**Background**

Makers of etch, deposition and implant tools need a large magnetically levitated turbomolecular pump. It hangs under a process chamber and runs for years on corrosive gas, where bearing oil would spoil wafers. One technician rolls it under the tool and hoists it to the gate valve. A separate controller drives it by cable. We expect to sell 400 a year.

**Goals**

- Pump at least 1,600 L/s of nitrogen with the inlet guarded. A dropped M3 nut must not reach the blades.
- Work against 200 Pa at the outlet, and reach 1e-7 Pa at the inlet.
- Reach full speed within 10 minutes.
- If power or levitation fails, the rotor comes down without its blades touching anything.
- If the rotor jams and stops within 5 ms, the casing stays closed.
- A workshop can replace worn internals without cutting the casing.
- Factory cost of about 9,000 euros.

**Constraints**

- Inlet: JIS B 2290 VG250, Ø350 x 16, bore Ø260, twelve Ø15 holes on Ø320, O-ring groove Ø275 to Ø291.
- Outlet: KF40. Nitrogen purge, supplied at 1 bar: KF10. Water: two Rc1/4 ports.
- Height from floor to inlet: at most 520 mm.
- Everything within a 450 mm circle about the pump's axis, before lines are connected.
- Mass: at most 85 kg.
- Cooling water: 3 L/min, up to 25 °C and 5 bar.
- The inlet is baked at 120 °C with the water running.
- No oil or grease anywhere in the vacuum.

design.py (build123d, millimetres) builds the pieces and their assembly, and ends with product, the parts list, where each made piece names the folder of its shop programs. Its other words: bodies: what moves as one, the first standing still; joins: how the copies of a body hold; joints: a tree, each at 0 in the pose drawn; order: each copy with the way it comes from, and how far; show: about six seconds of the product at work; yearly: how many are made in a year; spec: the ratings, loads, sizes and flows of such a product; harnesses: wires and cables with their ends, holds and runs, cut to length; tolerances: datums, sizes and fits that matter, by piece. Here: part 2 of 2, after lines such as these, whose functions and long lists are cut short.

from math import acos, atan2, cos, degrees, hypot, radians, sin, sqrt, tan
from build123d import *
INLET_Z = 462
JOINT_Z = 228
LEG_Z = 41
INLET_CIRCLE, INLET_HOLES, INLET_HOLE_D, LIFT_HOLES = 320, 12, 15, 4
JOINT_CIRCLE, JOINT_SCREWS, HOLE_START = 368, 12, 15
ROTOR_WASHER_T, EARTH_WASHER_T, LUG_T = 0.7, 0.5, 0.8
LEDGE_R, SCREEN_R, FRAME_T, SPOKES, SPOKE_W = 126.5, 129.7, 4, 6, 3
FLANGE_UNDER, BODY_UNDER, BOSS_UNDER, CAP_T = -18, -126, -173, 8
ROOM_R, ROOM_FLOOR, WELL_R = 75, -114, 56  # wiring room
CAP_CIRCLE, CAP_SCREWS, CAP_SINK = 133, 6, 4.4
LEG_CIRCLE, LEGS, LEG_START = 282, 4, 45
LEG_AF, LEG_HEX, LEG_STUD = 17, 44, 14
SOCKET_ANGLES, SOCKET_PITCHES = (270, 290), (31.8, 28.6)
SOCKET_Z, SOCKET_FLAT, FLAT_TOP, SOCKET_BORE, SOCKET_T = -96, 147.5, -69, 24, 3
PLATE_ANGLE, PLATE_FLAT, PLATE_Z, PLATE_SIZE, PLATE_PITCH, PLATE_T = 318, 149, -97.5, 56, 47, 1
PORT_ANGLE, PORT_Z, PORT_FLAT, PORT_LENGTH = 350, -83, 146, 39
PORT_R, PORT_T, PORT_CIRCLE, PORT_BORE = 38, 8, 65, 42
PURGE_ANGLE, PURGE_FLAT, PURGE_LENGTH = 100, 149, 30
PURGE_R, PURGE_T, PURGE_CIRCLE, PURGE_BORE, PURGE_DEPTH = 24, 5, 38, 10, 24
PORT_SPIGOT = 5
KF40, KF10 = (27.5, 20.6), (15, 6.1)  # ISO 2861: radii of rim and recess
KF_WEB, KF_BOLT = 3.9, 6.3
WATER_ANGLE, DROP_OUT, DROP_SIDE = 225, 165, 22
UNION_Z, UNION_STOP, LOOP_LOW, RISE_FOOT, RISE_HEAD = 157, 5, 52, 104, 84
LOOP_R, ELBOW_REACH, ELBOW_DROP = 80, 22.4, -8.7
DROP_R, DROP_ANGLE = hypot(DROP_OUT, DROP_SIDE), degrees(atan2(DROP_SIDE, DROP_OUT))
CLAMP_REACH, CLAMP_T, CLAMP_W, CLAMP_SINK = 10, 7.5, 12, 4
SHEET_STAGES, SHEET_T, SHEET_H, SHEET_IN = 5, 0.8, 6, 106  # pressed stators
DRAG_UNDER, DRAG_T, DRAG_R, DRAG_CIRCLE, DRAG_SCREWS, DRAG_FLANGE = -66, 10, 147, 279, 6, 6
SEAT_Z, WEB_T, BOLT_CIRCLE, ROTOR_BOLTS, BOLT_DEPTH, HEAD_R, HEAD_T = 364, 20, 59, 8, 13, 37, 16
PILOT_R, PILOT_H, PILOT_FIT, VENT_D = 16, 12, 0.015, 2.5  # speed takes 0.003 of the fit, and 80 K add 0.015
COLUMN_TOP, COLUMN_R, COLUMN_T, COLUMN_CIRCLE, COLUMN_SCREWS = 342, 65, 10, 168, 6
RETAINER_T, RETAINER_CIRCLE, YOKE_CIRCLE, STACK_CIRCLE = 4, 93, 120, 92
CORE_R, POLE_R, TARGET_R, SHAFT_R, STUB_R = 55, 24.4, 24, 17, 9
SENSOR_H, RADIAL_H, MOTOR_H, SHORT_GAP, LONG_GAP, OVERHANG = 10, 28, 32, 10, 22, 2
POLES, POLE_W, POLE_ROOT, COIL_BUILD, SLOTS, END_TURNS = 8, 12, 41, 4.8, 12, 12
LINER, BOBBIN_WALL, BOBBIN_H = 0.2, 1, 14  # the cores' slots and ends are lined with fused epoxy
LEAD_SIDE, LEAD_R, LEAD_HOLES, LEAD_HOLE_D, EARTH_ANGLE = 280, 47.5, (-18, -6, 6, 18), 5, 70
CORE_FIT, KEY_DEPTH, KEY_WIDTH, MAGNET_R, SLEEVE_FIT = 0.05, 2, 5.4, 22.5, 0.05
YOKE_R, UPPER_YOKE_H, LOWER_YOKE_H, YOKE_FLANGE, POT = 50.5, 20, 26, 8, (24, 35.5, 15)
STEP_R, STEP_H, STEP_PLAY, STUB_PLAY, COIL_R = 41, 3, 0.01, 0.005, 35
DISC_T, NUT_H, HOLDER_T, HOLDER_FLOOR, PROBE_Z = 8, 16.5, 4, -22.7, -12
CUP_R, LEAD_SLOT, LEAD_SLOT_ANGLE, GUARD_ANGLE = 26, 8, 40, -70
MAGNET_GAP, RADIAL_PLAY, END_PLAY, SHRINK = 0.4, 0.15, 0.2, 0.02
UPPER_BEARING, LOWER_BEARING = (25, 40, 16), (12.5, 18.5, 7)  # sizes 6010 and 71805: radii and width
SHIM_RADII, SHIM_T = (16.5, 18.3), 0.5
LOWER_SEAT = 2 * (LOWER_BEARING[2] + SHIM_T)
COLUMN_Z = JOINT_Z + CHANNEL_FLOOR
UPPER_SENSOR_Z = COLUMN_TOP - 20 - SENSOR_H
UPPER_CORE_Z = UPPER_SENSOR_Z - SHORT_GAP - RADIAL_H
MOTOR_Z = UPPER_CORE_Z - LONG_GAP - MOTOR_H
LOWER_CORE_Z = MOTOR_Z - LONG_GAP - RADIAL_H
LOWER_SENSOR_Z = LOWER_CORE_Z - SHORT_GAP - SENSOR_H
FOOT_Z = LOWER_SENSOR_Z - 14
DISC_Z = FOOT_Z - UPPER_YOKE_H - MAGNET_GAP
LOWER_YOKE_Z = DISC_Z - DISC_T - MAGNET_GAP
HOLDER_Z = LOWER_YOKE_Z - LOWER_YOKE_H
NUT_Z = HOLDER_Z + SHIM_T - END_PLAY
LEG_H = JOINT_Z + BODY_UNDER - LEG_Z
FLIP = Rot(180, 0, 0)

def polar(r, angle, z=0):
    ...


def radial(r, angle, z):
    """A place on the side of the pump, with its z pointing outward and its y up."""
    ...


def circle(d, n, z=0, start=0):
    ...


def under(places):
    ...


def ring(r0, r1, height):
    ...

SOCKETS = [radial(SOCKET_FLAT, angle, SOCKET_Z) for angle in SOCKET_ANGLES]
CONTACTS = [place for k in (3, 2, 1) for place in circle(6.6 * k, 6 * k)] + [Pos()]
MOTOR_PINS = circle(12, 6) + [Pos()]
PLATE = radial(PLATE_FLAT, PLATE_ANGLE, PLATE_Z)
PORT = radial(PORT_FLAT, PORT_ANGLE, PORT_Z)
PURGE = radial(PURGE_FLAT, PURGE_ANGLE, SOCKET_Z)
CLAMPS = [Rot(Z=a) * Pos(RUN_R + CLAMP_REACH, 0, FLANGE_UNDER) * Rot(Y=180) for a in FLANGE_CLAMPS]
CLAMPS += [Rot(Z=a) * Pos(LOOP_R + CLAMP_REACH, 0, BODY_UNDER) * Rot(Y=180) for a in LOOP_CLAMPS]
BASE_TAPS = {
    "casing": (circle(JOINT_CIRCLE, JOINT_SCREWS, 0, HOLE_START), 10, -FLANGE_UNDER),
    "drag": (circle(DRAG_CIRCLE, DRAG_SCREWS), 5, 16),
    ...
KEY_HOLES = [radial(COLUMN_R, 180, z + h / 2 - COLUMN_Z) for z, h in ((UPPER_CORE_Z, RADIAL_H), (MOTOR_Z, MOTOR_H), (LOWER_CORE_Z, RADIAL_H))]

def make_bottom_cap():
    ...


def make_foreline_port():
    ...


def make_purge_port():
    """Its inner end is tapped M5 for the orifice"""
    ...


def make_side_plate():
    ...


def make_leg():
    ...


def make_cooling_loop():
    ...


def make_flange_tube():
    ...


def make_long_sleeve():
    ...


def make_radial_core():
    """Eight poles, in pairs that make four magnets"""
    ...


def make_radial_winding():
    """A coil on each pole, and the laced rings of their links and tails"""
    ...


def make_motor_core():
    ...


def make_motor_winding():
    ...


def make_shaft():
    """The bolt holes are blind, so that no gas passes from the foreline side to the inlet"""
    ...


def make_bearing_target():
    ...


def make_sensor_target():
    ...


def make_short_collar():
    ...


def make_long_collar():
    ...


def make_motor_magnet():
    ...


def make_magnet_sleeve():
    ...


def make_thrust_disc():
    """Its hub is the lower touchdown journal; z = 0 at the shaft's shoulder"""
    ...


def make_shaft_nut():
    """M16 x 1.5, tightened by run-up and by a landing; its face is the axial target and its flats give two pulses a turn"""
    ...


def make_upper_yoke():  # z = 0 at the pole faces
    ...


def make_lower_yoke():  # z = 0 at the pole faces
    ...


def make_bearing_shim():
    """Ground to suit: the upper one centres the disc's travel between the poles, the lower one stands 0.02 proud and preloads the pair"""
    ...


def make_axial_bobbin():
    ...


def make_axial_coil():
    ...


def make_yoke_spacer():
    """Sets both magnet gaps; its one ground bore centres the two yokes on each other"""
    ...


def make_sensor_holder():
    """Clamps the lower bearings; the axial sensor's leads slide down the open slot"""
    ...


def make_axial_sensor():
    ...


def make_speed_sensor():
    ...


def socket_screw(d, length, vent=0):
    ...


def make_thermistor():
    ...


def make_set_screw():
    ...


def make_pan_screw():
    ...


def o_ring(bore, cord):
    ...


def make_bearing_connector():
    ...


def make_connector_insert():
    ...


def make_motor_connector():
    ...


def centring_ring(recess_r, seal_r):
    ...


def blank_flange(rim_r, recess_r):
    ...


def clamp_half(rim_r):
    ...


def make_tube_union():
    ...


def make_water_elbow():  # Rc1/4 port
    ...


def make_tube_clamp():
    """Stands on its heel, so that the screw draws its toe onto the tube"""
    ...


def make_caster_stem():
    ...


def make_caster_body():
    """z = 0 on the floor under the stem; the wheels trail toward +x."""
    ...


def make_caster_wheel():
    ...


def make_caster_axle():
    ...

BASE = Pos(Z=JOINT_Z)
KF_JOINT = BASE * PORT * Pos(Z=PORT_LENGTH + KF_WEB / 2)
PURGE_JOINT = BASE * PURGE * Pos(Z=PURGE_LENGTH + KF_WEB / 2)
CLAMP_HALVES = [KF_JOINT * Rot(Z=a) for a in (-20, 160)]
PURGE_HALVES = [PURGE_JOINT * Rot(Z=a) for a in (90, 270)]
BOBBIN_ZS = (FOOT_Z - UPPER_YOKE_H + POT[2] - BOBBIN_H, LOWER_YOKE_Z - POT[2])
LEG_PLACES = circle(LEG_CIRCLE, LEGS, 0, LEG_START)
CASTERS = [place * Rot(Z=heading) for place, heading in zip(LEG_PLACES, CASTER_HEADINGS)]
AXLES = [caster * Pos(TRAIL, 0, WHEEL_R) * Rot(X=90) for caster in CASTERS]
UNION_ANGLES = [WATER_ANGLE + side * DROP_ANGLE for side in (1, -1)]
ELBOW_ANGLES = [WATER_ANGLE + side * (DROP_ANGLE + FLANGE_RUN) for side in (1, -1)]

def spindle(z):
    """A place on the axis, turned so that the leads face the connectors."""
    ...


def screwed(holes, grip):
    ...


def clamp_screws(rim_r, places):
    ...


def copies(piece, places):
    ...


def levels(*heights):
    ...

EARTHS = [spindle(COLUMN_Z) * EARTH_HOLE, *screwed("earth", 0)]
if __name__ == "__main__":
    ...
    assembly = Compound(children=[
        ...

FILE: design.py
        *copies(make_long_sleeve(), levels(MOTOR_Z + MOTOR_H, LOWER_CORE_Z + RADIAL_H)),  # Long sleeve
        *copies(make_radial_core(), map(spindle, (UPPER_CORE_Z, LOWER_CORE_Z))),  # Radial core
        *copies(make_radial_winding(), map(spindle, (UPPER_CORE_Z, LOWER_CORE_Z))),  # Radial winding
        spindle(MOTOR_Z) * make_motor_core(),  # Motor core-1
        spindle(MOTOR_Z) * make_motor_winding(),  # Motor winding-1
        spindle(MOTOR_Z - END_TURNS) * Rot(Z=LEAD_HOLES[2]) * Pos(36, 0, -1) * make_thermistor(),  # Thermistor-1
        spindle(COLUMN_Z - 5) * Rot(Z=GUARD_ANGLE - 90) * Pos(Y=ROOM_R - 5) * make_thermistor(),  # Column sensor-1
        *copies(make_set_screw(), [spindle(COLUMN_Z) * hole for hole in KEY_HOLES]),  # Set screw
        *copies(ring(2.15, 4, EARTH_WASHER_T), EARTHS),  # Earth washer
        *copies(socket_screw(4, 10, 0.5), [EARTHS[0] * Pos(Z=EARTH_WASHER_T + LUG_T), EARTHS[1] * Pos(Z=EARTH_WASHER_T)]),  # Earth screw
        Pos(Z=SEAT_Z) * make_shaft(),  # Shaft-1
        *copies(make_sensor_target(), levels(UPPER_SENSOR_Z - OVERHANG, LOWER_SENSOR_Z - OVERHANG)),  # Sensor target
        *copies(make_bearing_target(), levels(UPPER_CORE_Z - OVERHANG, LOWER_CORE_Z - OVERHANG)),  # Bearing target
        *copies(make_short_collar(), levels(UPPER_CORE_Z + RADIAL_H + OVERHANG, LOWER_SENSOR_Z + SENSOR_H + OVERHANG)),  # Short collar
        *copies(make_long_collar(), levels(MOTOR_Z + MOTOR_H + OVERHANG, LOWER_CORE_Z + RADIAL_H + OVERHANG)),  # Long collar
        Pos(Z=MOTOR_Z - OVERHANG) * make_motor_magnet(),  # Motor magnet-1
        Pos(Z=MOTOR_Z - OVERHANG) * make_magnet_sleeve(),  # Magnet sleeve-1
        Pos(Z=DISC_Z) * make_thrust_disc(),  # Thrust disc-1
        Pos(Z=NUT_Z) * make_shaft_nut(),  # Shaft nut-1
        spindle(FOOT_Z - UPPER_YOKE_H) * make_upper_yoke(),  # Upper yoke-1
        *copies(socket_screw(4, 16, 0.5), under(circle(YOKE_CIRCLE, 4, FOOT_Z - YOKE_FLANGE, LEAD_SIDE + 45))),  # Yoke screw
        spindle(LOWER_YOKE_Z - STEP_H) * make_yoke_spacer(),  # Yoke spacer-1
        spindle(LOWER_YOKE_Z) * make_lower_yoke(),  # Lower yoke-1
        *copies(make_axial_bobbin(), levels(*BOBBIN_ZS)),  # Axial bobbin
        *copies(make_axial_coil(), [Pos(Z=z + BOBBIN_WALL) for z in BOBBIN_ZS]),  # Axial coil
        *copies(ring(*LOWER_BEARING), levels(HOLDER_Z + SHIM_T + LOWER_BEARING[2], HOLDER_Z + SHIM_T)),  # Lower touchdown bearing
        *copies(make_bearing_shim(), levels(HOLDER_Z + LOWER_SEAT - SHIM_T, HOLDER_Z)),  # Bearing shim
        spindle(HOLDER_Z) * make_sensor_holder(),  # Sensor holder-1
        *copies(socket_screw(4, 50, 0.5), under(circle(STACK_CIRCLE, 4, HOLDER_Z - HOLDER_T, LEAD_SIDE + 45))),  # Holder screw
        Pos(Z=HOLDER_Z + HOLDER_FLOOR) * make_axial_sensor(),  # Axial sensor-1
        radial(15.2, LEAD_SIDE, HOLDER_Z + PROBE_Z) * make_speed_sensor(),  # Speed sensor-1
        Pos(Z=JOINT_Z + BOSS_UNDER) * make_bottom_cap(),  # Bottom cap-1
        Pos(Z=JOINT_Z + BOSS_UNDER - 1.15) * o_ring(118, 3),  # Cap O-ring-1
        *copies(socket_screw(4, 12), screwed("cap", CAP_T - CAP_SINK)),  # Cap screw
        BASE * SOCKETS[0] * make_bearing_connector(),  # Bearing connector-1
        BASE * SOCKETS[0] * make_connector_insert(),  # Connector insert-1
        BASE * SOCKETS[1] * make_motor_connector(),  # Motor connector-1
        *copies(o_ring(24, 2), [BASE * s * Pos(Z=-0.75) for s in SOCKETS]),  # Connector O-ring
        BASE * PLATE * make_side_plate(),  # Side plate-1
        *copies(make_pan_screw(), screwed("sockets", SOCKET_T) + screwed("plate", PLATE_T)),  # Pan screw
        BASE * PORT * make_foreline_port(),  # Foreline port-1
        BASE * PORT * Pos(Z=-1.15) * o_ring(42, 3),  # Foreline O-ring-1
        *copies(socket_screw(5, 16), screwed("port", PORT_T)),  # Foreline screw
        KF_JOINT * centring_ring(KF40[1], 21),  # Centring ring-1
        KF_JOINT * o_ring(42, 5),  # Centring O-ring-1
        KF_JOINT * Pos(Z=KF_WEB / 2) * blank_flange(*KF40),  # Blank flange-1
        *copies(clamp_half(KF40[0]), CLAMP_HALVES),  # Clamp half
        *copies(socket_screw(4, 16), clamp_screws(KF40[0], CLAMP_HALVES) + clamp_screws(KF10[0], PURGE_HALVES)),  # Clamp screw
        BASE * PURGE * make_purge_port(),  # Purge port-1
        BASE * PURGE * Pos(Z=-0.75) * o_ring(10, 2),  # Purge O-ring-1
        *copies(socket_screw(4, 12), screwed("purge", PURGE_T)),  # Purge screw
        BASE * PURGE * Pos(Z=-PORT_SPIGOT) * FLIP * socket_screw(5, 8, 1),  # Purge orifice-1
        PURGE_JOINT * centring_ring(KF10[1], 7.5),  # Purge centring ring-1
        PURGE_JOINT * o_ring(15, 5),  # Purge centring O-ring-1
        PURGE_JOINT * Pos(Z=KF_WEB / 2) * blank_flange(*KF10),  # Purge blank-1
        *copies(clamp_half(KF10[0]), PURGE_HALVES),  # Purge clamp half
        Pos(Z=UNION_Z) * Rot(Z=WATER_ANGLE) * make_cooling_loop(),  # Cooling loop-1
        *copies(make_flange_tube(), [Pos(Z=UNION_Z) * Rot(Z=(a + b) / 2) for a, b in zip(UNION_ANGLES, ELBOW_ANGLES)]),  # Flange tube
        *copies(make_tube_union(), [Pos(polar(DROP_R, a, UNION_Z)) for a in UNION_ANGLES]),  # Tube union
        *copies(make_water_elbow(), [Rot(Z=a) * Pos(DROP_R, 0, UNION_Z) for a in ELBOW_ANGLES]),  # Water elbow
        *copies(make_tube_clamp(), screwed("clamps", 0)),  # Tube clamp
        *copies(socket_screw(4, 10), screwed("clamps", CLAMP_T - CLAMP_SINK)),  # Tube screw
        *copies(make_leg(), [place * Pos(Z=LEG_Z) for place in LEG_PLACES]),  # Leg
        *copies(make_caster_stem(), [place * Pos(Z=LEG_Z) for place in LEG_PLACES]),  # Caster stem
        *copies(make_caster_body(), CASTERS),  # Caster body
        *copies(make_caster_axle(), AXLES),  # Caster axle
        *copies(make_caster_wheel(), AXLES + under(AXLES)),  # Caster wheel
    ])


def made(material, finish, *names):
    return {name: {"folder": name.lower().replace(" ", "_"), "material": material, "finish": finish} for name in names}


def bought(name, material, finish, **more):
    return {"bought": name, "material": material, "finish": finish, **more}


def thread(male, d, pitch, start, end):
    return [{"male": male, "d": d, "pitch": pitch, "from": start, "to": end}]


def vented(d, pitch, length):
    return bought(f"vented socket screw M{d}x{length} A4-80", "stainless steel 316", "stainless steel", threads=thread(True, d, pitch, [0, 0, 0], [0, 0, -length]))


def kf_clamp(size, rim_r):
    x = rim_r + KF_BOLT
    return bought(f"{size} bolted clamp half", "aluminium 6061-T6", "aluminium", threads=thread(False, 4, 0.7, [x, 0.4, 0], [x, 12, 0]))


def each(name, last, first=1):
    return [f"{name}-{k}" for k in range(first, last + 1)]


def put(names, way=None, travel=60, **more):
    step = {"put": [names] if isinstance(names, str) else names, **more}
    return step | {"from": list(way), "travel": travel} if way else step


def caster(k):
    return [f"Caster stem-{k}", f"Caster body-{k}", f"Caster axle-{k}", f"Caster wheel-{k}", f"Caster wheel-{k + LEGS}"]


ABOVE, BELOW = (0, 0, 1), (0, 0, -1)
PORT_WAY, PURGE_WAY = polar(1, PORT_ANGLE), polar(1, PURGE_ANGLE)
STEEL, CASTER, RECEPTACLE = "stainless steel", "twin-wheel swivel castor 40 mm, M8 stem, 40 kg", "hermetic receptacle, square flange, 37 contacts 5 A"
TOUCHDOWN = "full complement of Si3N4 balls, 440C rings, MoS2 dry film, P4, for landings from 24000 rpm"
ON_SHAFT = ["Sensor target-1", "Short collar-1", "Bearing target-1", "Long collar-1", "Motor magnet-1", "Magnet sleeve-1",
            "Long collar-2", "Bearing target-2", "Short collar-2", "Sensor target-2"]
SPACERS = ["First spacer-1", "Second spacer-1", "Third spacer-1", "Fourth spacer-1", *each("Lower spacer", 3)]
HALVES = each("First stator", 2) + each("Second stator", 2) + each("Sheet stator", 2 * SHEET_STAGES)
WOUND = {"upper magnets": ("Radial core-1", "Radial winding-1"), "motor": ("Motor core-1", "Motor winding-1"), "lower magnets": ("Radial core-2", "Radial winding-2")}

pieces = {
    **made("stainless steel 304L", "polished stainless steel", "Inlet flange", "Shell", "Casing flange", "Foreline port", "Purge port"),
    **made("stainless steel 304", STEEL, "Screen frame", "Side plate", "Cooling loop", "Flange tube", "Yoke spacer", "Bearing retainer", "Bearing shim"),
    **made("stainless steel 316LN", STEEL, "Short collar", "Long collar"),
    **made("stainless steel 303", STEEL, "Leg"),
    **made("aluminium 6061-T6", "aluminium", "Base", "Bottom cap", "Short sleeve", "Long sleeve", "Sensor holder", "First stator", "Second stator",
           "First spacer", "Second spacer", "Third spacer", "Fourth spacer", "Lower spacer"),
    **made("aluminium 6061-T6", "black nickel", "Drag stator", "Column"),
    **made("aluminium 6063-T6", "aluminium", "Tube clamp"),
    **made("aluminium 5052-H32", "black nickel", "Sheet stator"),
    **made("aluminium 7075-T6", "black nickel", "Rotor"),
    **made("alloy steel 42CrMo4", "nickel", "Shaft", "Thrust disc", "Shaft nut"),
    **made("mild steel S235", "nickel", "Upper yoke", "Lower yoke"),
    **made("titanium grade 5", "titanium", "Magnet sleeve"),
    **made("electrical steel M270-35A", "steel", "Radial core", "Motor core", "Bearing target", "Sensor target"),
    **made("PEEK", "#b8a888 plastic", "Axial bobbin"),
    **made("copper winding", "copper", "Radial winding", "Motor winding", "Axial coil"),
    **{name: {"bought": f"ISO4762 {size}", "finish": STEEL} for name, size in {
        "Cap screw": "M4x12", "Foreline screw": "M5x16", "Purge screw": "M4x12",
        "Clamp screw": "M4x16", "Tube screw": "M4x10"}.items()},
    **{f"{name} O-ring": bought(f"ORING {size}", "rubber FKM", "black rubber") for name, size in {
        "Inlet": "272x6", "Casing": "323x4", "Cap": "118x3", "Connector": "24x2",
        "Foreline": "42x3", "Centring": "42x5", "Purge": "10x2", "Purge centring": "15x5"}.items()},
    "Pan screw": {"bought": "ISO7045 M3x8", "finish": STEEL},
    # A jam would bring stainless screws near yield
    "Casing screw": bought("socket screw M10x35, class 12.9, zinc-flake coated", "alloy steel 42CrMo4", "zinc steel",
                           threads=thread(True, 10, 1.5, [0, 0, 0], [0, 0, -35])),
    "Rotor bolt": vented(6, 1, 30),
    "Drag screw": vented(5, 0.8, 16),
    "Column screw": vented(6, 1, 20),
    "Retainer screw": vented(4, 0.7, 12),
    "Yoke screw": vented(4, 0.7, 16),
    "Holder screw": vented(4, 0.7, 50),
    "Earth screw": vented(4, 0.7, 10),
    "Set screw": {"bought": "ISO4026 M5x12", "finish": STEEL},  # locked with the epoxy of the coils
    "Earth washer": bought("serrated lock washer M4, DIN 6798", "stainless steel 304", STEEL),
    "Rotor washer": bought("ribbed safety washer M6, 6.4 x 10 x 0.7", "stainless steel 304", STEEL),
    "Lock washer": bought("lock washer M10, JIS B 1251", "stainless steel 304", STEEL),
    "Upper touchdown bearing": bought(f"hybrid touchdown ball bearing 50 x 80 x 16, {TOUCHDOWN}", "stainless steel 440C", STEEL, grams=230),
    "Lower touchdown bearing": bought(f"hybrid angular-contact ball bearing 25 x 37 x 7 of a preloaded face-to-face pair 14 +-0.01 wide, {TOUCHDOWN}",
                                      "stainless steel 440C", STEEL, grams=20),
    "Screen mesh": bought("photo-etched splinter mesh, 0.3 thick, openings 3.7, cut to a sector", "stainless steel 304", STEEL),
    "Screen ring": bought("internal snap ring for a 260 bore, 5.5 x 1.6", "stainless spring steel 301", STEEL, flexible=True),
    "Motor magnet": bought("NdFeB ring magnet N38UH 45 h6 x 34.1 x 36, ground, two poles", "NdFeB", "nickel", grams=185),
    "Radial sensor": bought("inductive position sensor ring, two axes, coils potted in an aluminium carrier 110 s6", "aluminium 6061-T6", "aluminium", grams=220),
    "Axial sensor": bought("inductive position sensor 33 x 6, potted", "cast epoxy", "black plastic", grams=14),
    "Speed sensor": bought("inductive speed sensor 5 x 12", "stainless steel 304", STEEL, grams=2),
    "Thermistor": bought("PTC thermistor 130 C for motor protection", "cast epoxy", "black plastic", grams=0.12),
    "Column sensor": bought("Pt1000 temperature sensor 8 x 4 x 2", "cast epoxy", "black plastic", grams=0.12),
    "Bearing connector": bought(RECEPTACLE, "stainless steel 304", "nickel"),
    "Connector insert": bought(RECEPTACLE, "glass", "#4c6e2c plastic"),  # a plastic insert in front of a glass seal
    "Motor connector": bought("hermetic receptacle, square flange, 7 pins 13 A", "stainless steel 304", "nickel"),
    "Centring ring": bought("KF40 centring ring", "stainless steel 304", STEEL),  # comes with its O-ring on it
    "Blank flange": bought("KF40 blank flange", "stainless steel 304", STEEL),
    "Clamp half": kf_clamp("KF40", KF40[0]),
    "Purge centring ring": bought("KF10 centring ring", "stainless steel 304", STEEL),
    "Purge blank": bought("KF10 blank flange", "stainless steel 304", STEEL),
    "Purge clamp half": kf_clamp("KF10/16", KF10[0]),
    "Purge orifice": bought("orifice screw M5x8, 0.05 jewel, 25 sccm of nitrogen from 1 bar", "stainless steel 316", STEEL,
                            threads=thread(True, 5, 0.8, [0, 0, 0], [0, 0, -8])),
    "Tube union": bought("compression union for 3/8 tube", "stainless steel 316", STEEL),
    "Water elbow": bought("compression elbow, 3/8 tube to Rc1/4", "stainless steel 316", STEEL,
                          threads=thread(False, 13.16, 1.337, [ELBOW_REACH, 0, ELBOW_DROP], [ELBOW_REACH - 11, 0, ELBOW_DROP])),
    "Caster stem": bought(CASTER, "mild steel S235", "zinc steel", threads=thread(True, 8, 1.25, [0, 0, 0], [0, 0, 12])),
    "Caster body": bought(CASTER, "PA6", "black plastic"),
    "Caster axle": bought(CASTER, "mild steel S235", "zinc steel"),
    "Caster wheel": bought(CASTER, "PA6", "#15151f plastic"),
}
pieces["Leg"]["threads"] = thread(True, 8, 1.25, [0, 0, LEG_H + 2.5], [0, 0, LEG_H + LEG_STUD])
pieces["Base"]["threads"] = [thread(False, 8, 1.25, p.position, (p * Pos(Z=-16)).position)[0] for p in BASE_TAPS["legs"][0]]
pieces["Shaft"]["threads"] = thread(True, 16, 1.5, [0, 0, NUT_Z + 1 - SEAT_Z], [0, 0, NUT_Z - NUT_H + 0.5 - SEAT_Z])
pieces["Shaft nut"]["threads"] = thread(False, 16, 1.5, [0, 0, 0], [0, 0, -NUT_H])

order = [
    {"group": "casing", "steps": [put("Casing flange-1"), put("Shell-1", ABOVE), put("Inlet flange-1", ABOVE)]},
    *[{"group": name, "steps": [put(core), put(winding, in_place="wound")] + [put("Thermistor-1", BELOW)] * (name == "motor")}
      for name, (core, winding) in WOUND.items()],
    {"group": "screen", "steps": [put("Screen frame-1"), *[put(name, ABOVE) for name in each("Screen mesh", SPOKES)]]},
    {"group": "purge", "steps": [put("Purge port-1"), put("Purge orifice-1", -PURGE_WAY)]},
    # The sleeve is shrunk on before the magnet is bonded to the shaft, so that the magnet starts in compression and ends in less tension as the shaft warms
    {"group": "magnet", "steps": [put("Motor magnet-1"), put("Magnet sleeve-1", BELOW)]},
    # The targets' rims are ground on the shaft; rotor and shaft are balanced as one, with the thrust disc on, and are not parted again
    {"group": "rotor", "steps": [put("Shaft-1"), *[put(name, BELOW, 280) for name in (*ON_SHAFT[:4], "@magnet", *ON_SHAFT[-4:])],
                                 *[put(name, ABOVE, 250) for name in ("Rotor-1", each("Rotor washer", ROTOR_BOLTS), each("Rotor bolt", ROTOR_BOLTS))]]},
    *[{"group": f"coil {k}", "steps": [put(f"Axial bobbin-{k}"), put(f"Axial coil-{k}", in_place="wound")]} for k in (1, 2)],
    {"group": "upper pot", "steps": [put("Upper yoke-1"), put("@coil 1", BELOW)]},
    {"group": "lower pot", "steps": [put("Lower yoke-1"), put("@coil 2", ABOVE),
                                     *[put(name, BELOW) for name in ("Bearing shim-1", *each("Lower touchdown bearing", 2), "Bearing shim-2")]]},
    {"group": "sensors", "steps": [put("Sensor holder-1"), put("Axial sensor-1", ABOVE), put("Speed sensor-1", polar(1, LEAD_SIDE))]},
    # The cores are stacked on a mandrel, keyways in line and leads threaded; the column, at 130 C, drops over them with 0.14 of play or more
    {"group": "cores", "steps": [put("Radial sensor-1"), *[put(name, BELOW) for name in (
        "Short sleeve-1", "@upper magnets", "Long sleeve-1", "@motor", "Long sleeve-2", "@lower magnets", "Short sleeve-2", "Radial sensor-2")]]},
    {"group": "spindle", "steps": [
        put("Column-1"), *[put(name, BELOW, 200) for name in ("@cores", "@upper pot", each("Yoke screw", 4), "Column sensor-1")],
        put(each("Set screw", len(KEY_HOLES)), polar(-1, LEAD_SIDE)), *[put(f"Earth {name}-1", polar(1, LEAD_SIDE + EARTH_ANGLE)) for name in ("washer", "screw")],
        put("Upper touchdown bearing-1", ABOVE), put("Bearing retainer-1", ABOVE), put(each("Retainer screw", 4), ABOVE)]},
    put("Base-1"),
    put(each("Flange tube", 2), BELOW, 180), put(each("Tube union", 2), BELOW), put(each("Water elbow", 2), BELOW), put("Cooling loop-1", BELOW, 120),
    put(each("Tube clamp", len(CLAMPS)), BELOW, 20), put(each("Tube screw", len(CLAMPS)), BELOW, 20),
    put("Earth washer-2", BELOW, 20), put("Earth screw-2", BELOW, 20), put(each("Leg", LEGS), BELOW), *[put(caster(k + 1), BELOW) for k in range(LEGS)],
    put("@spindle", ABOVE, 200), put(each("Column screw", COLUMN_SCREWS), ABOVE),
    *[put(name, polar(1, SOCKET_ANGLES[0])) for name in ("Connector O-ring-1", ["Bearing connector-1", "Connector insert-1"], each("Pan screw", 4))],
    *[put(name, polar(1, SOCKET_ANGLES[1])) for name in ("Connector O-ring-2", "Motor connector-1", each("Pan screw", 8, 5))],
    *[put(name, polar(1, PLATE_ANGLE)) for name in ("Side plate-1", each("Pan screw", 12, 9))],
    *[put(name, ABOVE, 300) for name in ("Drag stator-1", each("Drag screw", DRAG_SCREWS), "Casing O-ring-1", "@rotor")],
    *[put(name, BELOW, 90) for name in ("Thrust disc-1", "Yoke spacer-1", "@lower pot", "Shaft nut-1", "@sensors", each("Holder screw", 4))],
    *[put(name, BELOW, 30) for name in ("Cap O-ring-1", "Bottom cap-1", each("Cap screw", CAP_SCREWS))],
    *[step for k in reversed(range(len(SPACERS))) for step in (
        put(HALVES[2 * k], polar(1, 90 + 90 * (k % 2)), 170), put(HALVES[2 * k + 1], polar(1, 270 + 90 * (k % 2)), 170), put(SPACERS[k], ABOVE, 180))],
    *[put(name, ABOVE, 200) for name in ("@casing", "Inlet O-ring-1")],
    *[put(f"Lock washer-{k}", place.position, 30) for k, place in enumerate(circle(2, JOINT_SCREWS, 0, HOLE_START), 1)],
    put(each("Casing screw", JOINT_SCREWS), ABOVE),
    put("@screen", ABOVE), put("Screen ring-1", ABOVE),
    *[put(name, PURGE_WAY) for name in ("Purge O-ring-1", "@purge", each("Purge screw", 4), "Purge centring ring-1", "Purge centring O-ring-1", "Purge blank-1")],
    *[put(f"{name}-{k}", half.y_axis.direction, 25) for name, first in (("Purge clamp half", 1), ("Clamp screw", 3)) for k, half in enumerate(PURGE_HALVES, first)],
    *[put(name, PORT_WAY) for name in ("Foreline O-ring-1", "Foreline port-1", each("Foreline screw", 4), "Centring ring-1", "Centring O-ring-1", "Blank flange-1")],
    *[put(f"{name}-{k + 1}", half.y_axis.direction, 25) for name in ("Clamp half", "Clamp screw") for k, half in enumerate(CLAMP_HALVES)],
]


def lead(r, angle, z):
    return polar(r, LEAD_SIDE + angle, z)


def down(angle, top):
    """Down through the holes in the cores, and out of the column's window."""
    return [lead(LEAD_R, angle, z) for z in range(top, LOWER_SENSOR_Z, -12)] + [lead(r, angle, FOOT_Z + 6) for r in (CORE_R, ROOM_R - 5)]


def own_lead(unit, start, pitch=1.1):
    return {"on": unit, "by": "lead", "at": lead(*start), "out": lead(1, start[1], 0), "row": lead(1, start[1] + 90, 0), "pitch": pitch}


def sleeved(start, way, end):
    return {"via": [start, 0, *way, end], "dressed": True, "cover": "white sleeve"}


def wires(nets, end, amps, colour="white"):
    return [[net, f"unit.{k}", f"{end}.{k}", f"AWG{20 if amps > 3 else 24} PTFE {colour}", amps] for k, net in enumerate(nets, 1)]


def to_receptacle(name, end, angle, way, nets, pins, amps, socket=0, colour="white"):
    """Wires in glass sleeving, threaded out through the base while its well is open, and soldered to their receptacle."""
    back = BASE * SOCKETS[socket] * Pos(Z=-5)
    cups = [(back * pin).position for pin in pins]
    middle, inward = sum(cups, Vector()) / len(cups), -back.z_axis.direction
    connector, side = (("Bearing connector-1", -1), ("Motor connector-1", 1))[socket]
    out_and_back = [(a, way[-1].Z) for a in (26, 36) if a > side * angle] + [(a, back.position.Z) for a in (36, 16)]
    service_loop = [lead(ROOM_R - 5, side * a, z) for a, z in out_and_back]
    return {"name": name, "after": "Column screw-1",
            "ends": {"unit": end, "cups": {"on": connector, "by": "solder", "at": middle, "out": inward, "pins": dict(enumerate(cups, 1)), "fitted_in_place": True}},
            "runs": [sleeved("unit", [*way, *service_loop, middle + inward * 62], "cups")], "wires": wires(nets, "cups", amps, colour)}


def leads(unit, start, way, nets, pins, amps, socket=0, colour="white", **end):
    return to_receptacle(f"{unit} leads", own_lead(unit, start, 1.6 if amps > 3 else 1.1) | end, start[1], way, nets, pins, amps, socket, colour)


def plugged(k, unit, start, way, nets, amps):
    """A unit's leads to a plug above the bottom cap, and the feed from there; no two plugs have the same size."""
    r, climb = PLUG_RADII[k], CLIMB_ANGLE + 7 * k
    plug, socket = ({"by": f"Micro-Fit 1x{k + 2}", "at": lead(r, PLUG_ANGLE, PLUG_Z), "out": lead(side, PLUG_ANGLE + 90, 0), "row": ABOVE,
                     "mates": mate, "after": "Holder screw-1"} for side, mate in ((1, f"{unit} feed.unit"), (-1, f"{unit} leads.plug")))
    up = [lead(r, PLUG_ANGLE - 28, PLUG_Z), *[lead(YOKE_R + 3, climb, HOLDER_Z + z) for z in (-9, -4, 12)],
          lead(60, climb + 12, LOWER_YOKE_Z), lead(68, climb + 38, DISC_Z - 3 * k)]
    return [{"name": f"{unit} leads", "after": "Holder screw-1", "ends": {"unit": own_lead(unit, start), "plug": plug | {"fitted_in_place": True}},
             "runs": [sleeved("unit", [*way, lead(r, PLUG_ANGLE + 35, PLUG_Z)], "plug")], "wires": wires(nets, "plug", amps)},
            to_receptacle(f"{unit} feed", socket, climb, up, nets, CONTACTS[10 + 2 * k:12 + 2 * k], amps)]


def pairs(*names):
    return [name + end for name in names for end in ("_A", "_B")]


UPPER_POT_Z, LOWER_POT_Z, SPEED_Z, AXIAL_Z = DISC_Z + MAGNET_GAP + POT[2] / 2, LOWER_YOKE_Z - POT[2] / 2, HOLDER_Z + PROBE_Z, HOLDER_Z + HOLDER_FLOOR + 3
PLUG_RADII, PLUG_ANGLE, PLUG_Z, CLIMB_ANGLE = (32, 40, 48), -60, 66, -115
# The leads go through the cores as these are stacked, and out through the base at the step named
harnesses = [
    leads("Radial sensor-1", (39, LEAD_HOLES[0], UPPER_SENSOR_Z + 5), down(LEAD_HOLES[0], UPPER_SENSOR_Z - 5), pairs("SX1", "SY1"), CONTACTS[5:9], 0.05),
    leads("Radial sensor-2", (37, 0, LOWER_SENSOR_Z + 3), down(0, LOWER_SENSOR_Z), pairs("SX2", "SY2"), CONTACTS[1:5], 0.05),
    leads("Radial winding-1", (38, LEAD_HOLES[1], UPPER_CORE_Z - 5.3), down(LEAD_HOLES[1], UPPER_CORE_Z - 16), pairs("X1", "X2", "Y1", "Y2"), CONTACTS[20:28], 2),
    leads("Radial winding-2", (38, LEAD_HOLES[2], LOWER_CORE_Z - 5.3), down(LEAD_HOLES[2], LOWER_CORE_Z - 16), pairs("X3", "X4", "Y3", "Y4"), CONTACTS[28:36], 2),
    leads("Axial coil-1", (COIL_R, 0, UPPER_POT_Z), [lead(62, 0, UPPER_POT_Z)], pairs("Z1"), CONTACTS[16:18], 1.7),
    leads("Column sensor-1", (ROOM_R - 5, GUARD_ANGLE + 3.3, COLUMN_Z - 5),
          [lead(ROOM_R - 5, GUARD_ANGLE + a, FOOT_Z + z) for a, z in ((12, 5), (10, -4), (8, -14), (18, -18))],
          pairs("PT"), CONTACTS[18:20], 0.01, out=lead(1, GUARD_ANGLE + 90, 0), row=lead(1, GUARD_ANGLE, 0)),
    # Sensor holder and lower yoke unplug, for changing the touchdown bearings or the rotor
    *plugged(0, "Axial sensor-1", (16.45, LEAD_SLOT_ANGLE, AXIAL_Z), [lead(32, a, AXIAL_Z) for a in (LEAD_SLOT_ANGLE, 20, 0)], pairs("SZ"), 0.05),
    *plugged(1, "Speed sensor-1", (27.2, 0, SPEED_Z), [lead(38, -2, SPEED_Z)], pairs("RPM"), 0.05),
    *plugged(2, "Axial coil-2", (COIL_R, 0, LOWER_POT_Z),
             [lead(YOKE_R + 1, 0, LOWER_POT_Z), *[lead(YOKE_R + 3, 0, z) for z in (LOWER_POT_Z - 5, HOLDER_Z + 5, HOLDER_Z - 6)]], pairs("Z2"), 1.7),
    leads("Motor winding-1", (40.5, LEAD_HOLES[3], MOTOR_Z - 5), down(LEAD_HOLES[3], MOTOR_Z - 16), "UVW", MOTOR_PINS[:3], 5, socket=1),
    leads("Thermistor-1", (40, LEAD_HOLES[2], MOTOR_Z - END_TURNS - 1), down(LEAD_HOLES[2], MOTOR_Z - 20), pairs("PTC"), MOTOR_PINS[3:5], 0.01, socket=1),
    leads("Earth screw-1", (COLUMN_R + EARTH_WASHER_T, EARTH_ANGLE, FOOT_Z + 6), [lead(ROOM_R - 5, EARTH_ANGLE - 16, FOOT_Z + 6)], ["PE"], MOTOR_PINS[5:6], 5,
          socket=1, colour="green-yellow", by="ring M4", out=lead(1, EARTH_ANGLE - 90, 0), row=lead(1, EARTH_ANGLE, 0), after="Earth screw-1"),
]

ON_PILOT, ON_CORE = [PILOT_R + PILOT_FIT, 0, -PILOT_H / 2], [0, CORE_R + CORE_FIT, RADIAL_H / 2]

product = {
    "name": "Magnetically levitated turbomolecular pump",
    "yearly": 400,
    "pieces": pieces,

    "bodies": {
        "frame": ["Base-1"],
        "rotor": ["Shaft-1", "Rotor-1", *each("Rotor washer", ROTOR_BOLTS), *each("Rotor bolt", ROTOR_BOLTS), *ON_SHAFT, "Thrust disc-1", "Shaft nut-1"],
        **{f"caster {k}": caster(k)[1:2] for k in range(1, LEGS + 1)},
        **{f"wheels {k}": caster(k)[2:] for k in range(1, LEGS + 1)},
    },
    "joins": [
        # TIG butt welds from inside, through the whole wall, turned flush on both sides
        ["Shell-1", "Casing flange-1", "weld"], ["Inlet flange-1", "Shell-1", "weld"],
        *[[name, "Screen frame-1", "weld"] for name in each("Screen mesh", SPOKES)],  # laser spots along rim and spokes
        ["Screen ring-1", "Inlet flange-1", "snap"],
        ["Rotor-1", "Shaft-1", "press"], ["Upper touchdown bearing-1", "Column-1", "press"],
        *[[name, "Shaft-1", "press"] for name in ON_SHAFT if "agnet" not in name],  # shrunk on
        ["Motor magnet-1", "Shaft-1", "glue"], ["Magnet sleeve-1", "Motor magnet-1", "press"],
        *[[core, "Column-1", "press"] for core, _ in WOUND.values()],  # shrunk in, and keyed by the set screws
        *[[winding, core, "glue"] for core, winding in WOUND.values()],  # impregnated with epoxy
        *[[name, "Column-1", "press"] for name in (*each("Radial sensor", 2), "Upper yoke-1")],  # shrunk in with the cores
        *[[f"Axial coil-{k}", f"Axial bobbin-{k}", "glue"] for k in (1, 2)], ["Axial bobbin-1", "Upper yoke-1", "glue"], ["Axial bobbin-2", "Lower yoke-1", "glue"],
        ["Thermistor-1", "Motor winding-1", "glue"], ["Column sensor-1", "Column-1", "glue"],
        *[[name, "Base-1", "glue"] for name in ("Cooling loop-1", *each("Flange tube", 2))],  # bedded in heat-conducting epoxy, 1.2 W/m K
        ["Axial sensor-1", "Sensor holder-1", "glue"], ["Speed sensor-1", "Sensor holder-1", "glue"],
        ["Inlet O-ring-1", "Inlet flange-1", "press"],  # stretched onto the inner wall of its groove
        ["Casing O-ring-1", "Base-1", "press"],  # stretched into the spigot's groove
        # The nuts of the fittings squeeze ferrules onto the tubes and can be undone
        *[[f"{fitting}-{k}", f"Flange tube-{k}", "crimp"] for fitting in ("Tube union", "Water elbow") for k in (1, 2)],
        *[[name, "Cooling loop-1", "crimp"] for name in each("Tube union", 2)],
    ],
    "joints": [
        # The rotor floats in its magnets, with RADIAL_PLAY and END_PLAY to the touchdown bearings
        {"name": "spin", "type": "hinge", "on": "frame", "moves": "rotor", "at": [0, 0, MOTOR_Z], "axis": BELOW},
        *[{"name": f"swivel {k}", "type": "hinge", "on": "frame", "moves": f"caster {k}", "at": (place * Pos(Z=30)).position, "axis": ABOVE}
          for k, place in enumerate(CASTERS, 1)],
        *[{"name": f"roll {k}", "type": "hinge", "on": f"caster {k}", "moves": f"wheels {k}", "at": axle.position, "axis": axle.z_axis.direction}
          for k, axle in enumerate(AXLES, 1)],
    ],
    # The bands of these shrink fits lie so that the pilot stays tight cold at speed, and the cores in a hot column
    "tolerances": {
        "Rotor": {"datums": [[HEAD_R - 1, 0, 0], ON_PILOT], "features": [{"at": ON_PILOT, "size": [0, 0.016]}]},
        "Column": {"features": [{"at": [0, CORE_R, MOTOR_Z - COLUMN_Z], "size": "JS7"}]},
        **{core: {"datums": [[0, LEAD_R, 0], ON_CORE], "features": [{"at": ON_CORE, "size": [0, 0.022]}]} for core in ("Radial core", "Motor core")},
    },
    "harnesses": harnesses,
    "order": order,
    "show": [{"move": {"spin": 180}, "seconds": 2}, {"move": {"spin": 1620}, "seconds": 4, "steady": True}],
    # About 1,800 l/s of nitrogen with the screen. Blade tips run at 357 m/s; 195 MPa in the skirt, 232 in the drum.
    # The screen stands 16 over the rotor; its frame bears 130 N and takes up 1.7 J in that way.
    # The casing screws, at 15 N m, clamp the stators' rims with 20 MPa.
    # A crash that stops the rotor in 5 ms gives 35 kN m: 24 MPa of shear in the seams, 48 in the neck, 270 in the casing screws.
    # Fits and run-out put the lower touchdown bearings 0.07 off the sensors' axis at most, of RADIAL_PLAY.
    # At speed the shaft's first forward bending mode lies at 580 Hz, against 367 turns a second.
    # The upper pot magnet carries the 12 kg rotor with 0.8 A, and pulls 250 N from the landed position with 1.7 A.
    # A radial magnet carries it sideways with 2 A, and lifts it off with a pulse of 3 A.
    # The motor's 0.4 N m run the rotor of 0.075 kg m2 up in 7 minutes.
    # The bedded tubes pass 40 W/K to 3 litres of water a minute: at 900 W and 25 C the base reaches 50 C and the column 68 C.
    # The column sensor stops the pump at 80 C, less what the upper core is measured to run hotter; the cores stay tight to 84 C at least. Only the inlet is baked, with the water on.
    # The black rotor sheds 180 W at 110 C, so the controller limits the steady drive against gas friction to that.
    # Fuse, inverter and bearing amplifiers are in a separate controller. The blanks come off where a line is connected.
    "spec": {
        "rpm": 22020, "watts": 900, "mbar": 1e-9, "bake_c": 120, "range_c": [0, 40], "grams": 73500,
        "vacuum": ["Inlet flange-1", "Shell-1", "Casing flange-1", "Base-1", "Bottom cap-1", "Foreline port-1", "Purge port-1"],
        "mates": [["Inlet flange-1", "VG250 flange", [0, 0, INLET_Z], ABOVE], ["Inlet flange-1", f"PCD {INLET_CIRCLE}"],
                  ["Foreline port-1", "KF40 flange", (BASE * PORT * Pos(Z=PORT_LENGTH)).position, PORT_WAY],
                  ["Purge port-1", "KF10 flange", (BASE * PURGE * Pos(Z=PURGE_LENGTH)).position, PURGE_WAY],
                  *[[name, "Rc1/4"] for name in each("Water elbow", 2)]],
        "loads": [{"in": "Cooling loop-1", "bar": 5}, {"joint": "spin", "newton_metres": 0.4}],
        "flows": [{"of": "water", "bar": 5, "bore": 6, **{end: polar(DROP_R + ELBOW_REACH - 4, a, UNION_Z + ELBOW_DROP) for end, a in zip(("in", "out"), ELBOW_ANGLES)}},
                  *[{"of": "nitrogen", "in": start, "out": (BASE * PORT * Pos(Z=PORT_LENGTH - 5)).position}
                    for start in ([0, 0, INLET_Z - 5], (BASE * PURGE * Pos(Z=PURGE_LENGTH - 5)).position)]],
    },
}
